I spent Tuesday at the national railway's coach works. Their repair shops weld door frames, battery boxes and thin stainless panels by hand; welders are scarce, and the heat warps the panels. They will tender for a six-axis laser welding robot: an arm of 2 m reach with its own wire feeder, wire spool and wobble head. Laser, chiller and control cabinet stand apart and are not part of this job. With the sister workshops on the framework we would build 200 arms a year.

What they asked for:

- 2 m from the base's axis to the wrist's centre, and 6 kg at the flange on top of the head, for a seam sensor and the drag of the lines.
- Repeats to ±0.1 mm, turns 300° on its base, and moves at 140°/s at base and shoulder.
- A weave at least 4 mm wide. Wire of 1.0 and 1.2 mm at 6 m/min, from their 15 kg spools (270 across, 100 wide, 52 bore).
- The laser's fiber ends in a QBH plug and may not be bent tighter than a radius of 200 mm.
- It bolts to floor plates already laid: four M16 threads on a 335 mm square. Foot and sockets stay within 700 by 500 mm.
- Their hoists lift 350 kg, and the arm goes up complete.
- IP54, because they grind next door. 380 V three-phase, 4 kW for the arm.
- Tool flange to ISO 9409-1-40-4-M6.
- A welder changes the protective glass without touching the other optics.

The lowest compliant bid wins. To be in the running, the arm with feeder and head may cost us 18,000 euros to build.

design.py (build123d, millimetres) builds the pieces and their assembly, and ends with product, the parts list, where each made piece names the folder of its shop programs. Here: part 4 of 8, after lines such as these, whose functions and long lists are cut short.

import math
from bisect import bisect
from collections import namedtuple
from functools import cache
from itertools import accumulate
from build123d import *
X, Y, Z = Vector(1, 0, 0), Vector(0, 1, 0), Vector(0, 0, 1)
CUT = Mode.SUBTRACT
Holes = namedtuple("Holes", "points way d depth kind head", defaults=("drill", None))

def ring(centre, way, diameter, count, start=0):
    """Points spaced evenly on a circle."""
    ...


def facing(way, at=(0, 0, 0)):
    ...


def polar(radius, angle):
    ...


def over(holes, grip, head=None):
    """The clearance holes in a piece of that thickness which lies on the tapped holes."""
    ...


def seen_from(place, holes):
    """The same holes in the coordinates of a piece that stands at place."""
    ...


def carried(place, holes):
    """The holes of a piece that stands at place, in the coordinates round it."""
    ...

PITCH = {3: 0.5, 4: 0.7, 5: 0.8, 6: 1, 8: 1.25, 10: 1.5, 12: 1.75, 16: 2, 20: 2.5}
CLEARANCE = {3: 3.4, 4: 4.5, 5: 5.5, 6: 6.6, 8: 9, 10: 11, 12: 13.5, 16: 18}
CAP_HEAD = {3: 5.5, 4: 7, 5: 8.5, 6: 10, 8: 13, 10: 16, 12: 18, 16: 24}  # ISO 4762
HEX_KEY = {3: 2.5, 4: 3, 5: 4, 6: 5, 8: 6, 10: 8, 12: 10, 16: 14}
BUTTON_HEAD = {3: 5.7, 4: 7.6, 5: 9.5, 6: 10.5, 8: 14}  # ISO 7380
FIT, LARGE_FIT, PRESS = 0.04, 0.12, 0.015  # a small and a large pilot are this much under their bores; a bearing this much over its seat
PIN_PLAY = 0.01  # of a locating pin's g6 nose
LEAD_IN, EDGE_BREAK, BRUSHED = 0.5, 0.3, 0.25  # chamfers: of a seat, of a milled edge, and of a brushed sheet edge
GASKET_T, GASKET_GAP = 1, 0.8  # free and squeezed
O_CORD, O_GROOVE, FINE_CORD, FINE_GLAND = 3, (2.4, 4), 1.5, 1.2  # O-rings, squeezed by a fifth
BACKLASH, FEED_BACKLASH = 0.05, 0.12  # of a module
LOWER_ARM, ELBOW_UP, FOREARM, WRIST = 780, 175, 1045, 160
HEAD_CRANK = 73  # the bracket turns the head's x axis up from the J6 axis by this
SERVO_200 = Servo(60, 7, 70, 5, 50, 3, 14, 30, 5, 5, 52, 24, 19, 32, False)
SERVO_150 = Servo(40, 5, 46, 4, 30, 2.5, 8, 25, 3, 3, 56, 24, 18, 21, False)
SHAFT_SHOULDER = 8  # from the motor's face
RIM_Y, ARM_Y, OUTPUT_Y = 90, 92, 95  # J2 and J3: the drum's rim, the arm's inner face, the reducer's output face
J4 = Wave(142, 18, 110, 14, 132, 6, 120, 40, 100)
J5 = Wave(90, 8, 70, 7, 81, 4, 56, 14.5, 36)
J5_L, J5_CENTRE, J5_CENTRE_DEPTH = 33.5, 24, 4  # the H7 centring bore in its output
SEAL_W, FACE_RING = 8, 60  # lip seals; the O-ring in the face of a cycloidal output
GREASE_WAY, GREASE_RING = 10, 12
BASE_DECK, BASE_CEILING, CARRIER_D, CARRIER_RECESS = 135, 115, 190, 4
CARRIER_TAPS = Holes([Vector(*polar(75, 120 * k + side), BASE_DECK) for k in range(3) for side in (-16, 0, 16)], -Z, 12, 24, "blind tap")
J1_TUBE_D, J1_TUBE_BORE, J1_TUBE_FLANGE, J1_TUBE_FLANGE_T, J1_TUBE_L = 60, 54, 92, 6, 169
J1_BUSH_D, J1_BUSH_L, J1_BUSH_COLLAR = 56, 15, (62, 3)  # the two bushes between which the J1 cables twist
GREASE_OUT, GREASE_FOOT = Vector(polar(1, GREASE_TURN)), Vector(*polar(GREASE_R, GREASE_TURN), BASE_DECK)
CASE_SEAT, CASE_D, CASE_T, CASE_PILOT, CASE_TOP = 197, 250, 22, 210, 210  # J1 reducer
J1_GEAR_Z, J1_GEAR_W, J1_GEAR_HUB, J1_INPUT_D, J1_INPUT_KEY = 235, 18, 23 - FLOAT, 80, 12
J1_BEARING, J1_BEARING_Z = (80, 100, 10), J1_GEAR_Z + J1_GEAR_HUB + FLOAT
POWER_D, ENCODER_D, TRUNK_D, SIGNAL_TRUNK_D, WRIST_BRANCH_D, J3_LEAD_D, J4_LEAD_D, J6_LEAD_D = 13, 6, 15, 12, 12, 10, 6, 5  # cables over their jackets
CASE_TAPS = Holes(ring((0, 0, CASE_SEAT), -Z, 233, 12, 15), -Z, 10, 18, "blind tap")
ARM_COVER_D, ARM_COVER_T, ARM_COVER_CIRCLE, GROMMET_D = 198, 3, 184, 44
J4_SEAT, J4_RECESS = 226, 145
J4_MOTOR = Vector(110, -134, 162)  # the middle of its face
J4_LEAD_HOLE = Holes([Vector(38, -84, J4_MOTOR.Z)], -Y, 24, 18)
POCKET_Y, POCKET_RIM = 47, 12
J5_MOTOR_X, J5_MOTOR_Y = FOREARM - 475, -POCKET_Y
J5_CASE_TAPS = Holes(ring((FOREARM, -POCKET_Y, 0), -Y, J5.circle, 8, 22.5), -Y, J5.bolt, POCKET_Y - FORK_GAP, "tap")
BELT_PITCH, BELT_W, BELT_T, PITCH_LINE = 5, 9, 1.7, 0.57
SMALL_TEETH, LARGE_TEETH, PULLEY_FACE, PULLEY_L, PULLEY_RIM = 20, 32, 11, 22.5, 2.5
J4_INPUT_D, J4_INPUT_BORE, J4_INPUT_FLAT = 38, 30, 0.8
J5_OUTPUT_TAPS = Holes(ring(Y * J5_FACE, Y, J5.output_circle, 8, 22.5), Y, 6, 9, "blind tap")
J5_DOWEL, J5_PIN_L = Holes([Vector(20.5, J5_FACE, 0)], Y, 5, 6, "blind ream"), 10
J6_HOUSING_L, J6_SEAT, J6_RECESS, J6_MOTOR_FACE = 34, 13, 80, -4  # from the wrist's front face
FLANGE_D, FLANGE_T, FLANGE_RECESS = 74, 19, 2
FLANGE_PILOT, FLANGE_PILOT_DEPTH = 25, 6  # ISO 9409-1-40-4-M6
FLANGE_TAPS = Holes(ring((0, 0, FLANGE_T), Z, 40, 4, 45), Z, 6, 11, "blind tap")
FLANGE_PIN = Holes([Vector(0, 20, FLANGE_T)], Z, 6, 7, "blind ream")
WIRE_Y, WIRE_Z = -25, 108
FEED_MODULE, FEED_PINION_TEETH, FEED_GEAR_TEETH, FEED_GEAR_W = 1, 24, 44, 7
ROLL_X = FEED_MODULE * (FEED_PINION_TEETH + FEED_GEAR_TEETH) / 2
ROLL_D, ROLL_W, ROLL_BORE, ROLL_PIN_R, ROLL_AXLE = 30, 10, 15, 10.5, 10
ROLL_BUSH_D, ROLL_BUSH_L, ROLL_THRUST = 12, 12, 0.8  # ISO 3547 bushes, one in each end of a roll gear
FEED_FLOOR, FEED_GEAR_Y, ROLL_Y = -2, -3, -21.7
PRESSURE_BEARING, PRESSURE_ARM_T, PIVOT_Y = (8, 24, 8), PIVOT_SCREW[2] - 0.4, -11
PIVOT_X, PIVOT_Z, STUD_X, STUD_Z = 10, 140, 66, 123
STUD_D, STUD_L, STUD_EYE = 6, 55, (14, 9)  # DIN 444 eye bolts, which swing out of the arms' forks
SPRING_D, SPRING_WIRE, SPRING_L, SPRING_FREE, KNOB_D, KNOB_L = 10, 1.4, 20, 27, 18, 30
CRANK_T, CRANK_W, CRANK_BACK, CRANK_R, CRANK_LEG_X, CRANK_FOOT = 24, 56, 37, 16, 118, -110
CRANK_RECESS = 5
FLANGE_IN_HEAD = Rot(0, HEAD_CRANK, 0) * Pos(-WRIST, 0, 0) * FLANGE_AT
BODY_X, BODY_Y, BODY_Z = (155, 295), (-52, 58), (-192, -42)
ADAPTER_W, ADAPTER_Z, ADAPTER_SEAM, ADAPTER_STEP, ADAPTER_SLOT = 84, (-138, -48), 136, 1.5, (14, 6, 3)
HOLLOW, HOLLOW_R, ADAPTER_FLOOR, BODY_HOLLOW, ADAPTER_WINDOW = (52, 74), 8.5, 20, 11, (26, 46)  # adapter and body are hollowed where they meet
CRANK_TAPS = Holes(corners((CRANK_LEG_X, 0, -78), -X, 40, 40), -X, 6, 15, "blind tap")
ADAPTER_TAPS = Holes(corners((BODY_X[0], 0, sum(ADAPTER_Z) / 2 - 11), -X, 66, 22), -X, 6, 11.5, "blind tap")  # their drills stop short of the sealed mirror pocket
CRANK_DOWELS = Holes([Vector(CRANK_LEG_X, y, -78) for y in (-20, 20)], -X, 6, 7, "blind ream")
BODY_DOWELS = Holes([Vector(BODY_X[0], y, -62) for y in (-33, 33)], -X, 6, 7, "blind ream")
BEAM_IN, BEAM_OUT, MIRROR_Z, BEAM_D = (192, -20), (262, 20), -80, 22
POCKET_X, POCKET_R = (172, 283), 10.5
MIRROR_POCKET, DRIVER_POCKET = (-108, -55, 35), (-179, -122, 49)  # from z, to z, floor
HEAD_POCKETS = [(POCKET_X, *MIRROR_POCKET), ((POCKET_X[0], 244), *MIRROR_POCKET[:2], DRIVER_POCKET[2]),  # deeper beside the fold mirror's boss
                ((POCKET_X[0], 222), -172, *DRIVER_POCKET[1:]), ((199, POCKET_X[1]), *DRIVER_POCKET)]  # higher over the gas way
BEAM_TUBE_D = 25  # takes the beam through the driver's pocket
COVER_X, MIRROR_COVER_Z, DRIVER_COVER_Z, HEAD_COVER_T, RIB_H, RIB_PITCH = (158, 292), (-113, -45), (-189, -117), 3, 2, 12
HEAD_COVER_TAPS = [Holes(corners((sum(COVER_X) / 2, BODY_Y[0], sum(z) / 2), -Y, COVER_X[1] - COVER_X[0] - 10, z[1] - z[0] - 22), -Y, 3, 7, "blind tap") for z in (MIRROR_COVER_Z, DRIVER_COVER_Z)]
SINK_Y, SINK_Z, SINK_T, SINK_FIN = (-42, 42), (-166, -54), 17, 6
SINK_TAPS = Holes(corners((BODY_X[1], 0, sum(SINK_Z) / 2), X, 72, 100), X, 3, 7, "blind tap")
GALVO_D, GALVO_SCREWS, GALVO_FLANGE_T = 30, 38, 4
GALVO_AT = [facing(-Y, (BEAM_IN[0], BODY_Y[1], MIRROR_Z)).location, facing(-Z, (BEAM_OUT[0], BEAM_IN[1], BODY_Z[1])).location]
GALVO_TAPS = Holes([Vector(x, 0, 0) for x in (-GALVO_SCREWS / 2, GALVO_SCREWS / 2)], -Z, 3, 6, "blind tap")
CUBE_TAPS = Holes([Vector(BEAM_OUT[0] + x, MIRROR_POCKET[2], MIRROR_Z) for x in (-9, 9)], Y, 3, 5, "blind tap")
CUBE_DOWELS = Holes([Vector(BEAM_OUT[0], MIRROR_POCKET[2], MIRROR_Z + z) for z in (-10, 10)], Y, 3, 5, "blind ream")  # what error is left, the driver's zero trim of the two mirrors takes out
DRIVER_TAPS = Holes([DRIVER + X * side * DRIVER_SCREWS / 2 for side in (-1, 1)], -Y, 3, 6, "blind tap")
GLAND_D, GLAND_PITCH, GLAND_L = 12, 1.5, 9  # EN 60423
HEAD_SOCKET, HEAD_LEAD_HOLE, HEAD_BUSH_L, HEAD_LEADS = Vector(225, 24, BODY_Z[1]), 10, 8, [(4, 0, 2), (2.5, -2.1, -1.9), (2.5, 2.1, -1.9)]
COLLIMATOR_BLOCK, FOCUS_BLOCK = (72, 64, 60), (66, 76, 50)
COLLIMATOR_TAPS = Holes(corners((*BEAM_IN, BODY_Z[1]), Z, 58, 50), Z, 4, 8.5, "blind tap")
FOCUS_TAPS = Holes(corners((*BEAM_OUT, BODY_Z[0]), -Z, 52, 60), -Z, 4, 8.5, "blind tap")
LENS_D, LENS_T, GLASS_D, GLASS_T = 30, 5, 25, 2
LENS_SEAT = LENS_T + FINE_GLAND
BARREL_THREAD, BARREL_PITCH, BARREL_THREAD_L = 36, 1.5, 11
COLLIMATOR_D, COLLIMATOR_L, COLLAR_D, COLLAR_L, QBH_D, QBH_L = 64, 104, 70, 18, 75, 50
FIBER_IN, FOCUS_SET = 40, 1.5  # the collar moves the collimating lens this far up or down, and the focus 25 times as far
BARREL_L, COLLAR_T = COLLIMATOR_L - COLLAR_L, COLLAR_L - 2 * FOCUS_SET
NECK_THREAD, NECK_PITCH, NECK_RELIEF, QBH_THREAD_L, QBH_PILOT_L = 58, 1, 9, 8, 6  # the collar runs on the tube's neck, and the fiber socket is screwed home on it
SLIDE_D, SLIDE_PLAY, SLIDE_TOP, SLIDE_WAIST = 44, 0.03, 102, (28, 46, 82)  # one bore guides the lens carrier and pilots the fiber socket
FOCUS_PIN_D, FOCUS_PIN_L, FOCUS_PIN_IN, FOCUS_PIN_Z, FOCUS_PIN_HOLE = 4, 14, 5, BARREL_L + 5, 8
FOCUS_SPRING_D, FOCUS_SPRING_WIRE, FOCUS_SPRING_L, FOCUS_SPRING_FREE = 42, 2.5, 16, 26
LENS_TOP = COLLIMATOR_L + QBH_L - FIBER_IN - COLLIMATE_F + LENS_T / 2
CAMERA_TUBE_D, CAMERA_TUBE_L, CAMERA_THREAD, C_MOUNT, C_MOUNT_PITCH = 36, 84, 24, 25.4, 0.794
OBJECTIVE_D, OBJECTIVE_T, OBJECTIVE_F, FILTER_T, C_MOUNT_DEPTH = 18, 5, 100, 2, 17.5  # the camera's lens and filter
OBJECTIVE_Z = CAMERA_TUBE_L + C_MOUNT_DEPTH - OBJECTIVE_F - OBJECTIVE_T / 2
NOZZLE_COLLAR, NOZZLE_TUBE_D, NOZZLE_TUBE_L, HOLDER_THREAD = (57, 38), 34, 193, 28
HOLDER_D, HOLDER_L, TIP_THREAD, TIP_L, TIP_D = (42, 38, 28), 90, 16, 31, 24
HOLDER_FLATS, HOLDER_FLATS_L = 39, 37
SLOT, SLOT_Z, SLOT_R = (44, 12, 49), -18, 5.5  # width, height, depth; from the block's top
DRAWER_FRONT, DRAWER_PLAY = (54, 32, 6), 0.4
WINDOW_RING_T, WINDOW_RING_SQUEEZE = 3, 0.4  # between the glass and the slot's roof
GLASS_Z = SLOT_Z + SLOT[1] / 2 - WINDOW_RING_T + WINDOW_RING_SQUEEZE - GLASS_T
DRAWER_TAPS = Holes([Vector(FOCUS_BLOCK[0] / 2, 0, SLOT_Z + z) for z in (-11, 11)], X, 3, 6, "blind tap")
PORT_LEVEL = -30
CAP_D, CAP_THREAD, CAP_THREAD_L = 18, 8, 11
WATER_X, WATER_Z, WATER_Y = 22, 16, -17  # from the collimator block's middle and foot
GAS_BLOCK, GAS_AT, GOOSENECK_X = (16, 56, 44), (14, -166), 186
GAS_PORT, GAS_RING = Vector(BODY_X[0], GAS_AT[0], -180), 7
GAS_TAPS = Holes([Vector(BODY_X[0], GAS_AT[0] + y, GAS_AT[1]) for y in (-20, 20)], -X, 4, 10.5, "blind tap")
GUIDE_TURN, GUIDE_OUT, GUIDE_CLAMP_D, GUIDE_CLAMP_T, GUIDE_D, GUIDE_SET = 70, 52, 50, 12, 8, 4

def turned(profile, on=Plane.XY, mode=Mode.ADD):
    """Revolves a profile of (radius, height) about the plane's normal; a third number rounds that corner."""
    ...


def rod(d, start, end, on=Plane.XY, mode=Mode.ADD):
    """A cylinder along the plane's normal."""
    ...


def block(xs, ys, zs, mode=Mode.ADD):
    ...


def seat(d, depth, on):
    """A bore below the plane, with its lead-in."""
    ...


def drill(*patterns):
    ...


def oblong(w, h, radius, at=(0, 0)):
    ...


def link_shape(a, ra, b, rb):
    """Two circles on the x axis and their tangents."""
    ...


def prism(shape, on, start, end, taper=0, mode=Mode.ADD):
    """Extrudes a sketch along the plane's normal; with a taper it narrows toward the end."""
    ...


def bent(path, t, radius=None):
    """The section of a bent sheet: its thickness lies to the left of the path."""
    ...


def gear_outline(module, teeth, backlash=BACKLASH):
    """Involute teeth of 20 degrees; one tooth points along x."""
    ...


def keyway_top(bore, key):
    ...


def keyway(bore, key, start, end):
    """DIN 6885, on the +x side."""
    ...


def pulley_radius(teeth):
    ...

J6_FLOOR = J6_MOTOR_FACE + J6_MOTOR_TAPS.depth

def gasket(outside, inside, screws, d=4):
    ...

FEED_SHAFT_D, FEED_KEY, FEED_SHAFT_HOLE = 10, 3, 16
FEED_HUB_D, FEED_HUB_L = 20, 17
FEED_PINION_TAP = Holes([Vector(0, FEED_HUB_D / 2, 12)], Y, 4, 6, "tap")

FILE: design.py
def make_feed_pinion():
    with BuildPart() as pinion:
        prism(gear_outline(FEED_MODULE, FEED_PINION_TEETH, FEED_BACKLASH), Plane.XY, 0, FEED_GEAR_W)
        rod(FEED_HUB_D, 0, FEED_HUB_L)
        seat(FEED_SHAFT_D, FEED_HUB_L, facing(-Z))
        keyway(FEED_SHAFT_D, FEED_KEY, 0, FEED_HUB_L)
        drill(FEED_PINION_TAP)
    return pinion.part


ROLL_SEAT, ROLL_HUB_D = FEED_GEAR_Y - ROLL_Y, 27
ROLL_PIN_HOLE = Holes([Vector(ROLL_PIN_R, 0, ROLL_SEAT)], Z, 3, 6, "blind ream")


def make_roll_gear():
    spigot, end = (ROLL_BORE - FIT) / 2, ROLL_SEAT + ROLL_W
    with BuildPart() as gear:
        prism(gear_outline(FEED_MODULE, FEED_GEAR_TEETH, FEED_BACKLASH), Plane.XY, 0, FEED_GEAR_W)
        turned([(0, -ROLL_THRUST), (8, -ROLL_THRUST), (8, 0), (ROLL_HUB_D / 2, 0), (ROLL_HUB_D / 2, ROLL_SEAT), (spigot, ROLL_SEAT), (spigot, end - LEAD_IN), (spigot - LEAD_IN, end), (0, end)])
        seat(ROLL_BUSH_D, end + ROLL_THRUST, facing(-Z, -Z * ROLL_THRUST))
        drill(ROLL_PIN_HOLE)
    return gear.part


ROLL_HOLES = Holes(ring((0, 0, ROLL_W), Z, 2 * ROLL_PIN_R, 6), Z, 3.2, ROLL_W)
ROLL_GROOVES = [(ROLL_Y - WIRE_Y, 0.9), (ROLL_W - ROLL_Y + WIRE_Y, 1.1)]  # place and depth of the 60 degree vees for 1.0 wire and, with the roll turned over, 1.2


def make_drive_roll():
    with BuildPart() as roll:
        rod(ROLL_D, 0, ROLL_W)
        seat(ROLL_BORE, ROLL_W, facing(-Z))
        for z, depth in ROLL_GROOVES:
            apex = Vector(ROLL_D / 2 - depth, z)
            turned([tuple(apex + Vector(polar(*flank)))[:2] for flank in ((0, 0), (2, -30), (2, 30))], mode=CUT)
        drill(ROLL_HOLES)
    return roll.part


PRESSURE_ROLL = Vector(ROLL_X - PIVOT_X, WIRE_Z + PRESSURE_BEARING[1] / 2 - PIVOT_Z)
PRESSURE_ARM_TOP, FORK_X, FORK_W = 7, STUD_X - PIVOT_X, STUD_D + 0.4
PRESSURE_ARM_OUTLINE = [(-8, -7), (13, -29), (35, -29), (42, -7), (FORK_X + 5, -7), (FORK_X + 5, PRESSURE_ARM_TOP), (-8, PRESSURE_ARM_TOP)]
PRESSURE_ARM_HOLES = [Holes([Z * PRESSURE_ARM_T / 2], Z, 6, PRESSURE_ARM_T, "ream"), Holes([PRESSURE_ROLL + Z * PRESSURE_ARM_T / 2], Z, 8, PRESSURE_ARM_T, "tap")]


def make_pressure_arm():
    with BuildPart() as arm:
        with BuildSketch() as side:
            Polygon(*PRESSURE_ARM_OUTLINE, align=None)
            fillet([v for v in side.vertices() if v.X < FORK_X], 5.5)
            fillet([v for v in side.vertices() if v.X > FORK_X], 1)
        extrude(amount=PRESSURE_ARM_T / 2, both=True)
        with BuildSketch(Plane.XZ):
            with Locations((FORK_X + 5, 0)):
                SlotCenterToCenter(10, FORK_W)
        extrude(amount=PRESSURE_ARM_TOP, both=True, mode=CUT)
        drill(*PRESSURE_ARM_HOLES)
    return arm.part


def make_pressure_spring():
    with BuildPart() as spring:
        rod(SPRING_D, 0, SPRING_L)
        rod(SPRING_D - 2 * SPRING_WIRE, 0, SPRING_L, mode=CUT)
    return spring.part


KNOB_PROFILE = [(0, 0), (6, 0), (6, 6), (KNOB_D / 2, 9), (KNOB_D / 2, KNOB_L - 1), (KNOB_D / 2 - 1, KNOB_L), (0, KNOB_L)]
KNOB_TAP = Holes([Vector()], -Z, STUD_D, 15, "blind tap")


def make_pressure_knob():
    with BuildPart() as knob:
        turned(KNOB_PROFILE)
        drill(KNOB_TAP)
    return knob.part


# ================================================================ welding head
FLANGE_FACE = Plane(FLANGE_IN_HEAD * Pos(0, 0, FLANGE_T))
CRANK_SLOPE = 90 - HEAD_CRANK
CRANK_PATH = [(CRANK_LEG_X, CRANK_FOOT), (CRANK_LEG_X, CRANK_LEG_X * math.tan(math.radians(CRANK_SLOPE))), polar(-CRANK_BACK, CRANK_SLOPE)]
CRANK_HOLES = [carried(FLANGE_IN_HEAD, over(FLANGE_TAPS, CRANK_T, (11, 7))), over(CRANK_TAPS, CRANK_T, (11, 7))]
CRANK_PIN = carried(FLANGE_IN_HEAD, FLANGE_PIN._replace(way=-Z))
CRANK_DOWEL_HOLES = Holes([p - X * CRANK_T for p in CRANK_DOWELS.points], -X, CRANK_DOWELS.d, CRANK_T, "ream")


def make_head_bracket():
    with BuildPart() as bracket:
        prism(bent(CRANK_PATH, CRANK_T, CRANK_R), Plane.XZ, -CRANK_W / 2, CRANK_W / 2)
        seat(FLANGE_PILOT, CRANK_RECESS, facing(-FLANGE_FACE.z_dir))
        drill(*CRANK_HOLES, CRANK_PIN, CRANK_DOWEL_HOLES)
    return bracket.part


PILOT_RING_L, PILOT_RING_BORE = FLANGE_PILOT_DEPTH + CRANK_RECESS - 1, 15


def make_pilot_ring():  # centres the bracket in the flange's ISO 9409-1 recess
    with BuildPart() as pilot:
        rod(FLANGE_PILOT - FIT, 0, PILOT_RING_L)
        chamfer(pilot.edges().filter_by(GeomType.CIRCLE), LEAD_IN)
        rod(PILOT_RING_BORE, 0, PILOT_RING_L, mode=CUT)
    return pilot.part


ADAPTER_HOLES = over(ADAPTER_TAPS, BODY_X[0] - CRANK_LEG_X, (11, 12))
ADAPTER_MIDDLE, ADAPTER_WINDOW_Z = sum(ADAPTER_Z) / 2, -79
ADAPTER_SLOT_AT = Vector((ADAPTER_SEAM + BODY_X[0]) / 2, ADAPTER_STEP - ADAPTER_W / 2, -76)


def adapter_outline(step=0):
    return oblong(ADAPTER_W - 2 * step, ADAPTER_Z[1] - ADAPTER_Z[0] - 2 * step, 4, (0, ADAPTER_MIDDLE))


def make_head_adapter():
    with BuildPart() as adapter:
        prism(adapter_outline(), facing(X), CRANK_LEG_X, ADAPTER_SEAM)
        prism(adapter_outline(ADAPTER_STEP), facing(X), ADAPTER_SEAM, BODY_X[0])
        prism(oblong(*HOLLOW, HOLLOW_R, (0, ADAPTER_MIDDLE)), facing(X), CRANK_LEG_X + ADAPTER_FLOOR, BODY_X[0], mode=CUT)
        prism(oblong(*ADAPTER_WINDOW, HOLLOW_R, (0, ADAPTER_WINDOW_Z)), facing(X), CRANK_LEG_X, BODY_X[0], mode=CUT)
        prism(oblong(*ADAPTER_SLOT[:2], 2.2), facing(-Y, ADAPTER_SLOT_AT), -ADAPTER_SLOT[2], 0, mode=CUT)
        drill(ADAPTER_HOLES, CRANK_TAPS, CRANK_DOWELS, BODY_DOWELS._replace(way=X))
    return adapter.part


TOP_WALL = BODY_Z[1] - MIRROR_POCKET[1]
CUBE_DOWEL_HOLES = Holes([Vector(p.X, BODY_Y[1], p.Z) for p in CUBE_DOWELS.points], Y, CUBE_DOWELS.d, BODY_Y[1] - MIRROR_POCKET[2], "ream")
BODY_BORES = [Holes([Vector(*BEAM_IN, BODY_Z[1])], Z, BEAM_D, TOP_WALL), Holes([Vector(HEAD_SOCKET.X, HEAD_SOCKET.Y, MIRROR_POCKET[0])], Z, HEAD_LEAD_HOLE, MIRROR_POCKET[0] - DRIVER_POCKET[1]),
              Holes([Vector(*BEAM_OUT, BODY_Z[0])], -Z, BEAM_TUBE_D, MIRROR_POCKET[0] - BODY_Z[0], "ream"), over(CUBE_TAPS, BODY_Y[1] - MIRROR_POCKET[2], (6.5, 6)),
              CUBE_DOWEL_HOLES, Holes([GAS_PORT], -X, 4, GOOSENECK_X - BODY_X[0], "blind"), Holes([HEAD_SOCKET], Z, GLAND_D, TOP_WALL, "tap"),
              Holes([Vector(GOOSENECK_X, GAS_AT[0], BODY_Z[0])], -Z, 10, 11.5, "blind tap")]
GALVO_WALLS = [BODY_Y[1] - DRIVER_POCKET[2], TOP_WALL + 3]
CAMERA_TAP = Holes([Vector(*BEAM_OUT, BODY_Z[1])], Z, CAMERA_THREAD, TOP_WALL, "tap")
BODY_TAPS = [ADAPTER_TAPS, *HEAD_COVER_TAPS, SINK_TAPS, DRIVER_TAPS, COLLIMATOR_TAPS, FOCUS_TAPS, GAS_TAPS, *(carried(at, GALVO_TAPS) for at in GALVO_AT)]


def head_pocket(xs, z0, z1, origin=(0, 0)):
    return oblong(xs[1] - xs[0], z1 - z0, POCKET_R, (sum(xs) / 2 - origin[0], (z0 + z1) / 2 - origin[1]))


def make_head_body():
    with BuildPart() as body:
        block(BODY_X, BODY_Y, BODY_Z)
        for xs, z0, z1, floor in HEAD_POCKETS:
            prism(head_pocket(xs, z0, z1), Plane.XZ, -floor, -BODY_Y[0], mode=CUT)
        prism(oblong(*HOLLOW, HOLLOW_R, (0, ADAPTER_MIDDLE)), facing(X), BODY_X[0], BODY_X[0] + BODY_HOLLOW, mode=CUT)
        for place, wall in zip(GALVO_AT, GALVO_WALLS):
            seat(GALVO_D, wall, facing(-Plane(place).z_dir, place.position))
        drill(*BODY_BORES, BODY_DOWELS, CAMERA_TAP, *BODY_TAPS)
    return body.part


BEAM_TUBE_L = MIRROR_POCKET[0] - BODY_Z[0]


def make_beam_tube():  # bonded into both walls
    with BuildPart() as tube:
        rod(BEAM_TUBE_D - FIT, 0, BEAM_TUBE_L)
        chamfer(tube.edges().filter_by(GeomType.CIRCLE), LEAD_IN)
        rod(BEAM_D, 0, BEAM_TUBE_L, mode=CUT)
    return tube.part


HEAD_COVER_AT = [facing(-Y, (sum(COVER_X) / 2, BODY_Y[0], sum(z) / 2)).location for z in (MIRROR_COVER_Z, DRIVER_COVER_Z)]
MIRROR_COVER_HOLES = seen_from(HEAD_COVER_AT[0], over(HEAD_COVER_TAPS[0], HEAD_COVER_T + RIB_H))
MIRROR_COVER, GROOVE_L, GROOVE_W = (COVER_X[1] - COVER_X[0], MIRROR_COVER_Z[1] - MIRROR_COVER_Z[0]), 112, 6


def make_mirror_cover():
    with BuildPart() as cover:
        extrude(oblong(*MIRROR_COVER, 3), HEAD_COVER_T + RIB_H)
        with BuildSketch(Plane.XY.offset(HEAD_COVER_T)):
            with GridLocations(0, RIB_PITCH, 1, 4):
                SlotOverall(GROOVE_L, GROOVE_W)
        extrude(amount=RIB_H, mode=CUT)
        drill(MIRROR_COVER_HOLES)
    return cover.part


def make_driver_cover():
    with BuildPart() as cover:
        extrude(oblong(COVER_X[1] - COVER_X[0], DRIVER_COVER_Z[1] - DRIVER_COVER_Z[0], 3), HEAD_COVER_T)
        drill(seen_from(HEAD_COVER_AT[1], over(HEAD_COVER_TAPS[1], HEAD_COVER_T)))
    return cover.part


def head_gasket(k, cover_z, pocket):
    inside = head_pocket(POCKET_X, *pocket[:2], (sum(COVER_X) / 2, sum(cover_z) / 2))
    gasket(oblong(COVER_X[1] - COVER_X[0], cover_z[1] - cover_z[0], 3), inside, seen_from(HEAD_COVER_AT[k], HEAD_COVER_TAPS[k]), 3)


def make_mirror_gasket():
    with BuildPart() as seal:
        head_gasket(0, MIRROR_COVER_Z, MIRROR_POCKET)
    return seal.part


def make_driver_gasket():
    with BuildPart() as seal:
        head_gasket(1, DRIVER_COVER_Z, DRIVER_POCKET)
    return seal.part


SINK_AT = facing(X, (BODY_X[1], 0, sum(SINK_Z) / 2)).location
SINK_BASE, SINK_FIELD, SINK_FINS = (SINK_Y[1] - SINK_Y[0], SINK_Z[1] - SINK_Z[0], 7), 88, 6
SINK_HOLES = seen_from(SINK_AT, over(SINK_TAPS, SINK_BASE[2]))


def make_heat_sink():
    with BuildPart() as sink:
        extrude(oblong(*SINK_BASE[:2], 3), SINK_BASE[2])
        with BuildSketch(Plane.XY.offset(SINK_BASE[2])):
            with GridLocations(2 * SINK_FIN + 2, 0, SINK_FINS, 1):
                Rectangle(SINK_FIN, SINK_FIELD)
        extrude(amount=SINK_T - SINK_BASE[2])
        drill(SINK_HOLES)
    return sink.part


GAS_BLOCK_AT = facing(-X, (BODY_X[0], *GAS_AT)).location
GAS_BLOCK_HOLES = [seen_from(GAS_BLOCK_AT, over(GAS_TAPS, GAS_BLOCK[0], (8, 5))), seen_from(GAS_BLOCK_AT, Holes([GAS_PORT - X * GAS_BLOCK[0]], -X, 5, GAS_BLOCK[0], "tap"))]
GAS_GLAND = GAS_BLOCK_HOLES[1].points[0] - Z * GAS_BLOCK[0]


def make_gas_block():
    with BuildPart() as gas:
        extrude(oblong(*GAS_BLOCK[1:], 5), GAS_BLOCK[0])
        drill(*GAS_BLOCK_HOLES)
        rod(GAS_RING + 2 * FINE_CORD, 0, FINE_GLAND, facing(Z, GAS_GLAND), CUT)
    return gas.part


COLLIMATOR_AT, FOCUS_AT = Pos(*BEAM_IN, BODY_Z[1]), Pos(*BEAM_OUT, BODY_Z[0])
BARREL_CORE, BARREL_DEPTH = BARREL_THREAD - BARREL_PITCH, BARREL_THREAD_L + 1
BARREL_ROOM = BARREL_DEPTH + 4
COLLIMATOR_HOLES = [seen_from(COLLIMATOR_AT, over(COLLIMATOR_TAPS, COLLIMATOR_BLOCK[2], (7.5, 7))),
                    Holes([Vector(x, -COLLIMATOR_BLOCK[1] / 2, WATER_Z) for x in (-WATER_X, WATER_X)], -Y, 5, COLLIMATOR_BLOCK[1] / 2 + WATER_Y - 2, "blind tap"),
                    Holes([Vector(COLLIMATOR_BLOCK[0] / 2, WATER_Y, WATER_Z)], X, 4.2, COLLIMATOR_BLOCK[0] / 2 + WATER_X, "blind"),
                    Holes([Vector(COLLIMATOR_BLOCK[0] / 2, WATER_Y, WATER_Z)], X, 5, 7, "blind tap"),
                    Holes([Vector(0, -COLLIMATOR_BLOCK[1] / 2, 38)], -Y, CAP_THREAD, CAP_THREAD_L + 1, "blind tap")]


def barrel_thread(on):
    """M36 x 1.5 below the plane."""
    rod(BARREL_THREAD, -BARREL_DEPTH, 0, on, CUT)
    rod(BARREL_CORE, -BARREL_ROOM, 0, on, CUT)


def make_collimator_block():
    height = COLLIMATOR_BLOCK[2]
    with BuildPart() as holder:
        extrude(oblong(*COLLIMATOR_BLOCK[:2], 2), height)
        barrel_thread(Plane.XY.offset(height))
        rod(BEAM_D, 0, height, mode=CUT)
        drill(*COLLIMATOR_HOLES)
    return holder.part


FOCUS_HOLES = [seen_from(FOCUS_AT, over(FOCUS_TAPS, FOCUS_BLOCK[2], (7.5, 7))), DRAWER_TAPS,
               Holes([Vector(-FOCUS_BLOCK[0] / 2, 0, PORT_LEVEL)], -X, 5, 7, "blind tap"), Holes([Vector(-FOCUS_BLOCK[0] / 2, 0, PORT_LEVEL)], -X, 4.2, FOCUS_BLOCK[0] / 2),
               Holes([Vector(0, -FOCUS_BLOCK[1] / 2, PORT_LEVEL + 4)], -Y, CAP_THREAD, CAP_THREAD_L + 1, "blind tap")]


def make_focus_block():
    height = FOCUS_BLOCK[2]
    with BuildPart() as holder:
        prism(oblong(*FOCUS_BLOCK[:2], 2), Plane.XY, -height, 0)
        barrel_thread(facing(-Z, -Z * height))
        rod(BEAM_D, -height, 0, mode=CUT)
        rod(LENS_D + 0.1, -LENS_SEAT, 0, mode=CUT)
        prism(oblong(*SLOT[:2], SLOT_R, (0, SLOT_Z)), facing(X), FOCUS_BLOCK[0] / 2 - SLOT[2], FOCUS_BLOCK[0] / 2, mode=CUT)
        drill(*FOCUS_HOLES)
    return holder.part


DRAWER_H, DRAWER_END, DRAWER_SHOULDER = SLOT[1] - DRAWER_PLAY, FOCUS_BLOCK[0] / 2 - SLOT[2] + 0.5, FOCUS_BLOCK[0] / 2 + GASKET_GAP

DRAWER_HOLES = over(DRAWER_TAPS, GASKET_GAP + DRAWER_FRONT[2])._replace(depth=DRAWER_FRONT[2])
DRAWER_AT = facing(X, (FOCUS_BLOCK[0] / 2, 0, SLOT_Z)).location


def make_window_drawer():
    with BuildPart() as drawer:
        prism(oblong(*DRAWER_FRONT[:2], 3, (0, SLOT_Z)), facing(X), DRAWER_SHOULDER, DRAWER_SHOULDER + DRAWER_FRONT[2])
        prism(oblong(SLOT[0] - DRAWER_PLAY, DRAWER_H, SLOT_R, (0, SLOT_Z)), facing(X), DRAWER_END, DRAWER_SHOULDER)
        rod(GLASS_D + 0.1, GLASS_Z, 0, mode=CUT)
        rod(BEAM_D, -FOCUS_BLOCK[2], 0, mode=CUT)
        drill(DRAWER_HOLES)
    return drawer.part


def make_drawer_gasket():
    with BuildPart() as seal:
        gasket(oblong(*DRAWER_FRONT[:2], 3), oblong(*SLOT[:2], SLOT_R), seen_from(DRAWER_AT, DRAWER_TAPS), DRAWER_TAPS.d)
    return seal.part


def spigot(d, pitch, length, relief=None):
    """A male thread above a shoulder at height 0, with its relief and lead-in: from the shoulder to the tip."""
    root, relief = round(d / 2 - 0.8 * pitch, 1), relief or 2 * pitch
    return [(root, 0), (root, relief), (d / 2, relief), (d / 2, length - 0.8 * pitch), (root, length)]


def below(z, profile):
    return [(r, z - h) for r, h in profile]


def above(z, profile):
    return [(r, z + h) for r, h in profile]


NECK_TOP, NECK_ROOT = COLLIMATOR_L + QBH_THREAD_L, NECK_THREAD / 2 - 0.8 * NECK_PITCH
COLLIMATOR_PROFILE = [*below(0, spigot(BARREL_THREAD, BARREL_PITCH, BARREL_THREAD_L))[::-1], (COLLIMATOR_D / 2, 0), (COLLIMATOR_D / 2, BARREL_L),
                      *above(BARREL_L, spigot(NECK_THREAD, NECK_PITCH, NECK_TOP - BARREL_L, NECK_RELIEF))]
COLLAR_PROFILE = [(COLLAR_D / 2 - 2, 0), (COLLAR_D / 2, 2), (COLLAR_D / 2, COLLAR_T - 1), (COLLAR_D / 2 - 1, COLLAR_T)]
CAMERA_TUBE_PROFILE = [*below(0, spigot(CAMERA_THREAD, BARREL_PITCH, 9))[::-1], (CAMERA_TUBE_D / 2, 0), (CAMERA_TUBE_D / 2, CAMERA_TUBE_L), *above(CAMERA_TUBE_L, spigot(C_MOUNT, C_MOUNT_PITCH, 5))]
NOZZLE_TUBE_PROFILE = [*below(-NOZZLE_TUBE_L, spigot(HOLDER_THREAD, BARREL_PITCH, BARREL_THREAD_L))[::-1], (NOZZLE_TUBE_D / 2, -NOZZLE_TUBE_L), (NOZZLE_TUBE_D / 2, -NOZZLE_COLLAR[1] - 20),
                       (NOZZLE_COLLAR[0] / 2, -NOZZLE_COLLAR[1]), (NOZZLE_COLLAR[0] / 2, 0), *spigot(BARREL_THREAD, BARREL_PITCH, BARREL_THREAD_L)]
HOLDER_PROFILE = [(HOLDER_D[2] / 2, -HOLDER_L), (HOLDER_D[1] / 2, 15 - HOLDER_L), (HOLDER_D[1] / 2, -37), (HOLDER_D[0] / 2, -35), (HOLDER_D[0] / 2, -1), (HOLDER_D[0] / 2 - 1, 0)]
TIP_BORE = 11  # with both mirrors at their ends the beam's edge is 3.9 off the axis at the mouth
TIP_PROFILE = [(TIP_BORE / 2 + 1, -TIP_L), (TIP_D / 2, -6), (TIP_D / 2, 0), *spigot(TIP_THREAD, 1, 8)]
CAP_PROFILE = [*below(0, spigot(CAP_THREAD, PITCH[CAP_THREAD], CAP_THREAD_L))[::-1], (CAP_D / 2, 0), (CAP_D / 2, 2), (CAP_D / 2 - 1, 3)]
CAMERA_BORE, NOZZLE_BORE, HOLDER_BORE, CAP_SLOT = 16, 20, 15, 1.5
NOZZLE_HOLLOW = Holes([Z * BARREL_THREAD_L], Z, 25, NOZZLE_TUBE_L, "blind")
SLIDE_FOOT, COVER_GLASS_Z = LENS_TOP - LENS_SEAT - BARREL_ROOM, SLIDE_TOP - WINDOW_RING_T - GLASS_T
SPRING_FLOOR = SLIDE_FOOT - FOCUS_SPRING_L
FOCUS_PIN_TAPS = [Holes([way * SLIDE_D / 2 + Z * FOCUS_PIN_Z], way, FOCUS_PIN_D, FOCUS_PIN_IN + 2, "blind tap") for way in (X, -X)]
FOCUS_PIN_HOLES = [Holes([way * NECK_ROOT + Z * FOCUS_PIN_Z], way, FOCUS_PIN_HOLE, NECK_ROOT - SLIDE_D / 2 + 1) for way in (X, -X)]


def barrel(profile, bore=0):
    turned([(bore / 2, profile[0][1]), *profile, (bore / 2, profile[-1][1])])


def make_collimator_tube():
    with BuildPart() as tube:
        barrel(COLLIMATOR_PROFILE, BEAM_D)
        seat(SLIDE_D, NECK_TOP - SPRING_FLOOR, Plane.XY.offset(NECK_TOP))
        drill(*FOCUS_PIN_HOLES)
    return tube.part


def make_lens_carrier():  # the lens goes in from below and the cover glass from above
    r, (waist, low, high) = (SLIDE_D - SLIDE_PLAY) / 2, SLIDE_WAIST
    with BuildPart() as carrier:
        barrel([(r - LEAD_IN, SLIDE_FOOT), (r, SLIDE_FOOT + LEAD_IN), (r, low), (waist / 2, low), (waist / 2, high), (r, high), (r, SLIDE_TOP - LEAD_IN), (r - LEAD_IN, SLIDE_TOP)], BEAM_D)
        barrel_thread(facing(-Z, Z * SLIDE_FOOT))
        seat(LENS_D + 0.1, LENS_SEAT, facing(-Z, Z * (LENS_TOP - LENS_SEAT)))
        seat(GLASS_D + 0.1, SLIDE_TOP - COVER_GLASS_Z, Plane.XY.offset(SLIDE_TOP))
        drill(*FOCUS_PIN_TAPS)
    return carrier.part


def make_focus_spring():
    with BuildPart() as spring:
        rod(FOCUS_SPRING_D, 0, FOCUS_SPRING_L)
        rod(FOCUS_SPRING_D - 2 * FOCUS_SPRING_WIRE, 0, FOCUS_SPRING_L, mode=CUT)
    return spring.part


COLLAR_Z = BARREL_L + FOCUS_SET
COLLAR_SKIRT, COLLAR_STEP = SLIDE_D + 2 * (FOCUS_PIN_L - FOCUS_PIN_IN) + 1, FOCUS_PIN_Z + FOCUS_PIN_D / 2 - COLLAR_Z  # the recess whose shoulder bears on the pins
COLLAR_TAP = Holes([Vector(0, COLLAR_D / 2, (COLLAR_STEP + COLLAR_T) / 2)], Y, 4, (COLLAR_D - NECK_THREAD) / 2 + 0.5, "tap")  # for the screw that locks it


def make_focus_collar():  # one turn moves the lens 1 and the focus 25
    with BuildPart() as collar:
        barrel(COLLAR_PROFILE, NECK_THREAD)
        rod(COLLAR_SKIRT, 0, COLLAR_STEP, mode=CUT)
        drill(COLLAR_TAP)
    return collar.part


LENS_SLEEVE_L, LENS_SLEEVE_NOSE, LENS_SLEEVE_BORE = 15, 6.5, 24
LENS_SLEEVE_KEY_HOLES = Holes(ring(Z * LENS_SLEEVE_L, Z, 29, 2, 90), Z, 2.5, 3, "blind")


def make_lens_sleeve():  # screws up to the seat's rim, on the lens's O-ring
    r, root = BARREL_THREAD / 2, BARREL_THREAD / 2 - 0.8 * BARREL_PITCH
    with BuildPart() as sleeve:
        barrel([(root, 0), (root, LENS_SLEEVE_NOSE - r + root), (r, LENS_SLEEVE_NOSE), (r, LENS_SLEEVE_L - r + root), (root, LENS_SLEEVE_L)], LENS_SLEEVE_BORE)
        drill(LENS_SLEEVE_KEY_HOLES)
    return sleeve.part


def make_camera_tube():  # C-mount at the top
    with BuildPart() as tube:
        barrel(CAMERA_TUBE_PROFILE, CAMERA_BORE)
        foot = CAMERA_TUBE_PROFILE[0][1]
        seat(OBJECTIVE_D + 0.1, OBJECTIVE_Z + OBJECTIVE_T - foot, facing(-Z, Z * foot))
    return tube.part


def make_nozzle_tube():
    with BuildPart() as tube:
        barrel(NOZZLE_TUBE_PROFILE, NOZZLE_BORE)
        drill(NOZZLE_HOLLOW)
    return tube.part


def make_nozzle_holder():
    with BuildPart() as holder:
        barrel(HOLDER_PROFILE, HOLDER_BORE)
        rod(HOLDER_THREAD, -BARREL_DEPTH, 0, mode=CUT)
        rod(HOLDER_THREAD - BARREL_PITCH, -40, 0, mode=CUT)
        rod(TIP_THREAD, -HOLDER_L, 10 - HOLDER_L, mode=CUT)
        with BuildSketch():
            Circle(HOLDER_D[0])
            RegularPolygon(HOLDER_FLATS / 2, 6, major_radius=False, mode=CUT)
        extrude(amount=-HOLDER_FLATS_L, mode=CUT)
    return holder.part


def make_nozzle():
    with BuildPart() as tip:
        barrel(TIP_PROFILE, TIP_BORE)
    return tip.part


def make_port_cap():
    with BuildPart() as cap:
        barrel(CAP_PROFILE)
        block((-CAP_D, CAP_D), (-CAP_SLOT / 2, CAP_SLOT / 2), (1.5, 3), CUT)
    return cap.part


GUIDE_CLAMP_HOLES = [Holes([Vector(GUIDE_OUT, 0, GUIDE_CLAMP_T)], Z, GUIDE_D, GUIDE_CLAMP_T, "tap"), Holes([Vector(-GUIDE_CLAMP_D / 2, 0, GUIDE_CLAMP_T / 2)], -X, 5, 10, "tap")]


def make_guide_clamp():
    with BuildPart() as clamp:
        extrude(link_shape(0, GUIDE_CLAMP_D / 2, GUIDE_OUT, 9), GUIDE_CLAMP_T, dir=Z)
        rod(NOZZLE_TUBE_D + 0.1, 0, GUIDE_CLAMP_T, mode=CUT)
        drill(*GUIDE_CLAMP_HOLES)
    return clamp.part


# ================================================================ bought parts
def hexagon(across, start, end, on=Plane.XY, mode=Mode.ADD):
    with BuildSketch() as shape:
        RegularPolygon(across / 2, 6, major_radius=False)
    prism(shape.sketch, on, start, end, mode=mode)


def shank(d, length):
    lead = min(0.12 * d, 0.6)
    return [(0, -length), (d / 2 - lead, -length), (d / 2, lead - length), (d / 2, 0)]


@cache
def make_screw(standard, d, length):
    with BuildPart() as screw:
        if standard == "ISO4762":
            turned([*shank(d, length), (CAP_HEAD[d] / 2, 0), (CAP_HEAD[d] / 2, 0.9 * d), (0.45 * CAP_HEAD[d], d), (0, d)])
            hexagon(HEX_KEY[d], 0.45 * d, d, mode=CUT)
        elif standard == "ISO7380":
            turned([*shank(d, length), (BUTTON_HEAD[d] / 2, 0), (BUTTON_HEAD[d] / 2, 0.08 * d), (0.45 * BUTTON_HEAD[d], 0.22 * d), (0.39 * d, 0.55 * d), (0, 0.55 * d)])
            hexagon(0.6 * d, 0.2 * d, d, mode=CUT)
        else:
            turned([*shank(d, length), (0, 0)])
            hexagon(d / 2, -0.4 * d, 0, mode=CUT)
    return screw.part


@cache
def make_ring(bore, outside, width):
    """A bearing, washer, lens, dowel or standoff, by its sizes."""
    with BuildPart() as part:
        turned([(bore / 2, 0), (outside / 2, 0), (outside / 2, width), (bore / 2, width)])
    return part.part


def make_diamond_pin(d, shank, length):
    """A dowel whose nose bears on two lands only, so that it clocks a piece which a pilot or a round dowel centres."""
    with BuildPart() as pin:
        rod(d + PRESS, 0, shank)
        rod(d - PIN_PLAY, shank, length)
        for side in (-1, 1):
            with BuildSketch(Plane.XY.offset(shank)):
                Polygon(*((side * x * d, y * d) for x, y in ((0.15, -0.5), (0.6, -0.5), (0.6, 0.5), (0.15, 0.5), (0.4, 0))[::side]), align=None)
            extrude(amount=length - shank, mode=CUT)
    return pin.part


def make_bearing_ring(bore, outside, width, inner):
    land = (outside - bore) * 0.32
    return make_ring(bore, bore + land, width) if inner else make_ring(bore + land + 0.2, outside, width)


def make_lip_seal(bore, outside):  # its open side, at z = 0, faces the grease
    with BuildPart() as seal:
        turned([(outside / 2 + 0.1, 0), (outside / 2 + 0.1, SEAL_W), (bore / 2 + 1, SEAL_W), (bore / 2 - 0.1, 3), (bore / 2 + 1, 1), (bore / 2 + 2.5, 1), (bore / 2 + 2.5, SEAL_W - 2), (outside / 2 - 2, SEAL_W - 2), (outside / 2 - 2, 0)])
    return seal.part


def make_o_ring(bore, cord=O_CORD):
    with BuildPart() as seal:
        Torus((bore + cord) / 2, cord / 2)
    return seal.part


def groove_d(pilot):
    return pilot - 2 * O_GROOVE[0]


def o_groove(pilot, z):
    turned([(pilot / 2 - O_GROOVE[0], z - O_GROOVE[1] / 2), (pilot / 2, z - O_GROOVE[1] / 2), (pilot / 2, z + O_GROOVE[1] / 2), (pilot / 2 - O_GROOVE[0], z + O_GROOVE[1] / 2)], mode=CUT)


def shoulder_d(shaft):
    return shaft + (4 if shaft > 15 else 3 if shaft > 10 else 2)


def servo_holes(m):
    return Holes(ring((0, 0, 0), Z, m.circle, 4, 45), Z, m.bolt if m.tapped else CLEARANCE[m.bolt], m.flange, "tap" if m.tapped else "drill")


def servo_socket(m, side):
    """The mouth of the power (1) or encoder (-1) socket; it faces the flange."""
    return Vector(m.frame * 9 / 16, side * m.frame / 10, m.frame / 4 - m.stator)


@cache
def make_servo_stator(m):  # the 4.5 flange holes of the J4 motor are tapped M5 before it is fitted
    notch = m.circle / 2 / math.sqrt(2) - CAP_HEAD[m.bolt] / 2 - 1
    with BuildPart() as stator:
        block((-m.frame / 2, m.frame / 2), (-m.frame / 2, m.frame / 2), (-m.stator, 0))
        rod(m.circle + 2.4 * m.bolt, -m.stator, 0, mode=Mode.INTERSECT)
        with Locations((0, 0, -m.flange - m.stator / 2)), GridLocations(2 * notch + m.frame, 2 * notch + m.frame, 2, 2):
            Box(m.frame, m.frame, m.stator, mode=CUT)
        rod(m.pilot - FIT, 0, m.pilot_h)
        for side in (-1, 1):
            mouth = servo_socket(m, side)
            block((m.frame / 2, mouth.X + m.frame / 16), (mouth.Y - m.frame / 14, mouth.Y + m.frame / 14), (-m.stator, mouth.Z))
        rod(m.rotor + 1, 6 - m.stator, -m.flange, mode=CUT)
        rod(shoulder_d(m.shaft) + 0.1, -m.stator, m.pilot_h, mode=CUT)
        drill(servo_holes(m))
    return stator.part


def keyed_shaft(m, start):
    """From start through the shoulder to the shaft's end, with key and tapped centre."""
    r = (m.shaft - FIT / 2) / 2
    turned([(0, start), (shoulder_d(m.shaft) / 2, start), (shoulder_d(m.shaft) / 2, SHAFT_SHOULDER), (r, SHAFT_SHOULDER), (r, m.shaft_l - LEAD_IN), (r - LEAD_IN, m.shaft_l), (0, m.shaft_l)])
    block((0, keyway_top(m.shaft, m.key) - 0.2), (0.01 - m.key / 2, m.key / 2 - 0.01), (SHAFT_SHOULDER + 2, m.shaft_l - 2))
    drill(shaft_tap(m))


def shaft_tap(m):
    return Holes([Z * m.shaft_l], Z, m.centre, 3 * m.centre, "blind tap")


@cache
def make_servo_rotor(m):
    with BuildPart() as rotor:
        keyed_shaft(m, -m.stator - m.brake - m.encoder / 2)
        rod(m.rotor, 7 - m.stator, -m.flange - 1)
        rod(m.rotor, -m.stator - 6, -m.stator - 2)
    return rotor.part


@cache
def make_servo_brake(m):
    with BuildPart() as brake:
        rod(m.circle - CAP_HEAD[m.bolt] - m.frame / 8, -m.stator - m.brake, -m.stator)
        rod(m.rotor + 2, -m.stator - 6.3, -m.stator, mode=CUT)
        rod(shoulder_d(m.shaft) + 1, -m.stator - m.brake, 0, mode=CUT)
    return brake.part


@cache
def make_servo_encoder(m):
    top = -m.stator - m.brake
    with BuildPart() as encoder:
        rod(0.72 * m.frame, top - m.encoder, top)
        fillet(encoder.edges().sort_by(Axis.Z)[0], m.frame / 20)
        rod(shoulder_d(m.shaft) + 0.2, top - m.encoder / 2 - 1, top, mode=CUT)
    return encoder.part


def make_j1_reducer_case():
    bore, foot, pilot = CARRIER_D / 2 + 0.1, BASE_DECK + 10, (CASE_PILOT - LARGE_FIT) / 2
    with BuildPart() as case:
        turned([(bore, foot), (106, foot), (106, CASE_SEAT - CASE_T), (CASE_D / 2, CASE_SEAT - CASE_T), (CASE_D / 2, CASE_SEAT), (pilot, CASE_SEAT), (pilot, CASE_TOP - 1), (pilot - 1, CASE_TOP), (bore, CASE_TOP)])
        o_groove(CASE_PILOT, CASE_SEAT + 6)
        drill(over(CASE_TAPS, CASE_T))
    return case.part


TUBE_RING, TUBE_RING_Z = J1_TUBE_D + 2 * (O_GROOVE[0] - O_CORD), BASE_DECK + 8


def make_j1_reducer_carrier():
    with BuildPart() as carrier:
        rod(CARRIER_D - LARGE_FIT, BASE_DECK, CASE_TOP - 2)
        rod(J1_TUBE_D + 0.5, BASE_DECK, CASE_TOP, mode=CUT)
        rod(J1_TUBE_D + 2 * O_GROOVE[0], TUBE_RING_Z - O_GROOVE[1] / 2, TUBE_RING_Z + O_GROOVE[1] / 2, mode=CUT)
        rod(J1_INPUT_D + 0.1, BASE_DECK + 30, CASE_TOP, mode=CUT)
        add(Pos(GREASE_FOOT) * make_ring(GREASE_RING, GREASE_RING + 2 * O_GROOVE[1], O_GROOVE[0]), mode=CUT)
        drill(CARRIER_TAPS, Holes([GREASE_FOOT], -Z, GREASE_WAY, CASE_TOP - BASE_DECK))
    return carrier.part


def make_j1_reducer_input():
    r, top = (J1_INPUT_D - FIT / 2) / 2, J1_BEARING_Z + J1_BEARING[2]
    with BuildPart() as shaft:
        turned([(32, BASE_DECK + 31), (r, BASE_DECK + 31), (r, CASE_TOP), (r + 5, CASE_TOP), (r + 5, J1_GEAR_Z), (r, J1_GEAR_Z), (r, J1_BEARING_Z), (J1_BEARING[0] / 2, J1_BEARING_Z),
                (J1_BEARING[0] / 2, top - 1), (J1_BEARING[0] / 2 - 1, top), (32, top)])
        block((r - 3, keyway_top(J1_INPUT_D, J1_INPUT_KEY) - 0.2), (0.01 - J1_INPUT_KEY / 2, J1_INPUT_KEY / 2 - 0.01), (J1_GEAR_Z, J1_GEAR_Z + J1_GEAR_W))
    return shaft.part


def make_cycloid_case(unit, taps):
    bore, pilot, top = unit.output / 2 + 0.1, (unit.pilot - LARGE_FIT) / 2, unit.seat + unit.flange_t
    with BuildPart() as case:
        turned([(bore, unit.back), (pilot - 1, unit.back), (pilot, unit.back + 1), (pilot, unit.seat), (unit.flange / 2, unit.seat), (unit.flange / 2, top), (unit.collar / 2, top), (unit.collar / 2, RIM_Y - 4), (bore, RIM_Y - 4)])
        o_groove(unit.pilot, unit.seat - 8)
        drill(over(taps, unit.flange_t))
    return case.part


def make_cycloid_output(unit, taps, dowel):
    with BuildPart() as output:
        rod(unit.output - LARGE_FIT, unit.back + 2, OUTPUT_Y)
        rod(unit.hub + 0.4, unit.back, OUTPUT_Y, mode=CUT)
        add(Pos(0, 0, OUTPUT_Y - O_GROOVE[0]) * make_ring(FACE_RING, FACE_RING + 2 * O_GROOVE[1], O_GROOVE[0]), mode=CUT)
        drill(taps, dowel, Holes(ring(Z * OUTPUT_Y, Z, unit.hub + 4, 3), Z, GREASE_WAY, OUTPUT_Y - unit.back))
    return output.part


def input_gear(m, hub, start, face, end):
    """A reducer's input, keyed on the shaft of a motor whose face lies at face."""
    rod(hub, start, end)
    rod(shoulder_d(m.shaft) + 0.5, start - 1, face + SHAFT_SHOULDER, mode=CUT)
    rod(m.shaft, start, face + m.shaft_l + 1, mode=CUT)
    keyway(m.shaft, m.key, start, face + m.shaft_l + 1)
    rod(CLEARANCE[m.centre], start, end, mode=CUT)


INPUT_END = 82


def make_cycloid_input(unit, m):
    with BuildPart() as gear:
        input_gear(m, unit.hub, unit.motor_face + m.pilot_h + 1, unit.motor_face, INPUT_END)
    return gear.part


def make_wave_case(unit, shaft, taps):  # J4 and J6
    bore = unit.pilot / 2 - 10
    with BuildPart() as case:
        turned([(shaft / 2 + 0.1, -unit.pilot_l), ((unit.pilot - FIT) / 2, -unit.pilot_l), ((unit.pilot - FIT) / 2, 0), (unit.flange / 2, 0), (unit.flange / 2, unit.flange_t),
                (unit.output / 2 + 0.1, unit.flange_t), (unit.output / 2 + 0.1, 4), (bore, 4), (bore, 1.8 - unit.pilot_l), (shaft / 2 + 0.1, 1.8 - unit.pilot_l)])
        drill(over(taps, unit.flange_t))
    return case.part


def make_wave_output(unit, bore, taps):
    with BuildPart() as output:
        rod(unit.output - FIT, 4.2, unit.output_h)
        rod(unit.pilot - 20.2, 2 - unit.pilot_l, 5)
        rod(bore + 0.2, -unit.pilot_l, unit.output_h, mode=CUT)
        drill(taps)
    return output.part


BELT_PLANE = SHAFT_SHOULDER + PULLEY_L - PULLEY_FACE / 2  # from the motor's face
J4_PULLEY_X = J4_MOTOR.X + BELT_PLANE + PULLEY_L - PULLEY_FACE / 2


def make_j4_wave_generator():
    shoulder, r = J4_PULLEY_X - J4_SEAT, (J4_INPUT_D - FIT) / 2
    with BuildPart() as shaft:
        turned([(J4_INPUT_BORE / 2, shoulder - PULLEY_L), (r, shoulder - PULLEY_L), (r, shoulder), (22, shoulder), (22, J4.output_h - 4), (J4_INPUT_BORE / 2, J4.output_h - 4)])
        flat, across, along = (r - J4_INPUT_FLAT, r), (-r, r), (shoulder - 10, shoulder - 1.5)  # for the pulley's two set screws
        block(flat, across, along, CUT)
        block(across, [-y for y in flat], along, CUT)
    return shaft.part


J6_INPUT_END = J6_MOTOR_FACE + SERVO_150.shaft_l + 5


def make_j6_wave_generator():
    with BuildPart() as generator:
        input_gear(SERVO_150, 22, J6_FLOOR + 1, J6_MOTOR_FACE, J6_INPUT_END)
    return generator.part


J5_AT = facing(Y, (FOREARM, -POCKET_Y, 0)).location


def make_j5_reducer_case():
    bore, pilot, back = J5.output / 2 + 0.1, (J5.pilot - FIT) / 2, J5.output_h - J5_L
    with BuildPart() as case:
        turned([(20, back), (pilot, back), (pilot, -J5.flange_t), (J5.flange / 2, -J5.flange_t), (J5.flange / 2, 0), (pilot, 0), (pilot, J5.pilot_l), (bore, J5.pilot_l), (bore, -2.2), (14.1, -2.2), (14.1, 1 - SHAFT_SHOULDER), (20, 1 - SHAFT_SHOULDER)])
        drill(seen_from(J5_AT, over(J5_CASE_TAPS, J5.flange_t)))
    return case.part


def make_j5_reducer_output():
    with BuildPart() as output:
        rod(J5.output - FIT, -2, J5.output_h)
        rod(28.2, -2, 6.2, mode=CUT)
        seat(J5_CENTRE, J5_CENTRE_DEPTH, Plane.XY.offset(J5.output_h))
        drill(J5_THREADS, seen_from(J5_AT, carried(Pos(FOREARM, 0, 0), J5_DOWEL)))
    return output.part


J5_THREADS = seen_from(J5_AT, carried(Pos(FOREARM, 0, 0), J5_OUTPUT_TAPS))


def make_j5_wave_generator():  # its shaft end is that of a 60-frame motor
    with BuildPart() as generator:
        keyed_shaft(SERVO_200, 0)
        rod(28, POCKET_Y + J5_MOTOR_Y - 6, SHAFT_SHOULDER - 0.2)
    return generator.part


def make_belt(centres, teeth):
    small, large = pulley_radius(SMALL_TEETH), pulley_radius(teeth)
    with BuildPart() as belt:
        prism(link_shape(0, small + BELT_T, centres, large + BELT_T), Plane.XY, -BELT_W / 2, BELT_W / 2)
        prism(link_shape(0, small, centres, large), Plane.XY, -BELT_W, BELT_W, mode=CUT)
    return belt.part


def make_studded(d, length, profile):
    """A turned fitting with a male thread below its shoulder."""
    with BuildPart() as part:
        turned([*shank(d, length), *profile, (0, profile[-1][1] if profile else 0)])
    return part.part


def make_stop_buffer(d, height, stud_d, stud_l):
    return make_studded(stud_d, stud_l, [(d / 2, 0), (d / 2, height - 1), (d / 2 - 1, height)])


def make_eye_bolt():  # DIN 444
    with BuildPart() as bolt:
        turned([*((r, -h) for r, h in shank(STUD_D, STUD_L)), (0, 0)])
        rod(STUD_EYE[0], -STUD_EYE[1] / 2, STUD_EYE[1] / 2, facing(Y))
        rod(STUD_D, -STUD_EYE[1], STUD_EYE[1], facing(Y), CUT)
    return bolt.part


def make_thin_nut(d, across, height):  # ISO 4035
    with BuildPart() as nut:
        hexagon(across, 0, height)
        turned([(d / 2, 0), (across / 2, 0), (0.58 * across, 0.2 * height), (0.58 * across, 0.8 * height), (across / 2, height), (d / 2, height)], mode=Mode.INTERSECT)
    return nut.part


def make_lifting_eye(d, length, collar, bore, outside):  # DIN 580
    with BuildPart() as eye:
        turned([*shank(d, length), (collar / 2, 0), (collar / 2, d / 3), (collar / 4, d * 0.8), (0, d * 0.8)])
        with Locations(Plane.XZ.shift_origin((0, 0, outside / 2 + d / 4))):
            Torus((bore + outside) / 4, (outside - bore) / 4)
    return eye.part


TRUNKS, J4_LEAD_Z = ((TRUNK_D, -8), (SIGNAL_TRUNK_D, 9)), 6  # diameters and places of the cables that the bushes grip


def make_grommet():
    r = GROMMET_D / 2 + 0.2
    with BuildPart() as grommet:
        turned([(0, -6), (r, -6), (r, 0), (r + 5, 0), (r + 5, 3), (0, 3)])
        drill(*(Holes([Vector(x, 0, 3)], Z, d, 9) for d, x in TRUNKS))
    return grommet.part


def make_lead_bush():
    with BuildPart() as bush:
        rod(J4_LEAD_HOLE.d + 0.4, -8, 0)
        drill(Holes([Y * side * J4_LEAD_Z for side in (-1, 1)], Z, J4_LEAD_D, 8))
    return bush.part


def make_bush(hole, length, leads):  # a plain split bush; leads: diameter and place
    r = hole / 2 + 0.2 + hole / 200
    with BuildPart() as bush:
        turned([(0, -length), (r - 0.6, -length), (r, 0.6 - length), (r, 0), (0, 0)])
        drill(*(Holes([Vector(x, y, 0)], Z, d, length) for d, x, y in leads))
    return bush.part


def make_j1_bush(leads):  # a split bush with a collar
    with BuildPart() as bush:
        add(make_bush(J1_BUSH_D, J1_BUSH_L, leads))
        rod(J1_BUSH_COLLAR[0], 0, J1_BUSH_COLLAR[1])
        drill(*(Holes([Vector(x, y, J1_BUSH_COLLAR[1])], Z, d, J1_BUSH_COLLAR[1]) for d, x, y in leads))
    return bush.part
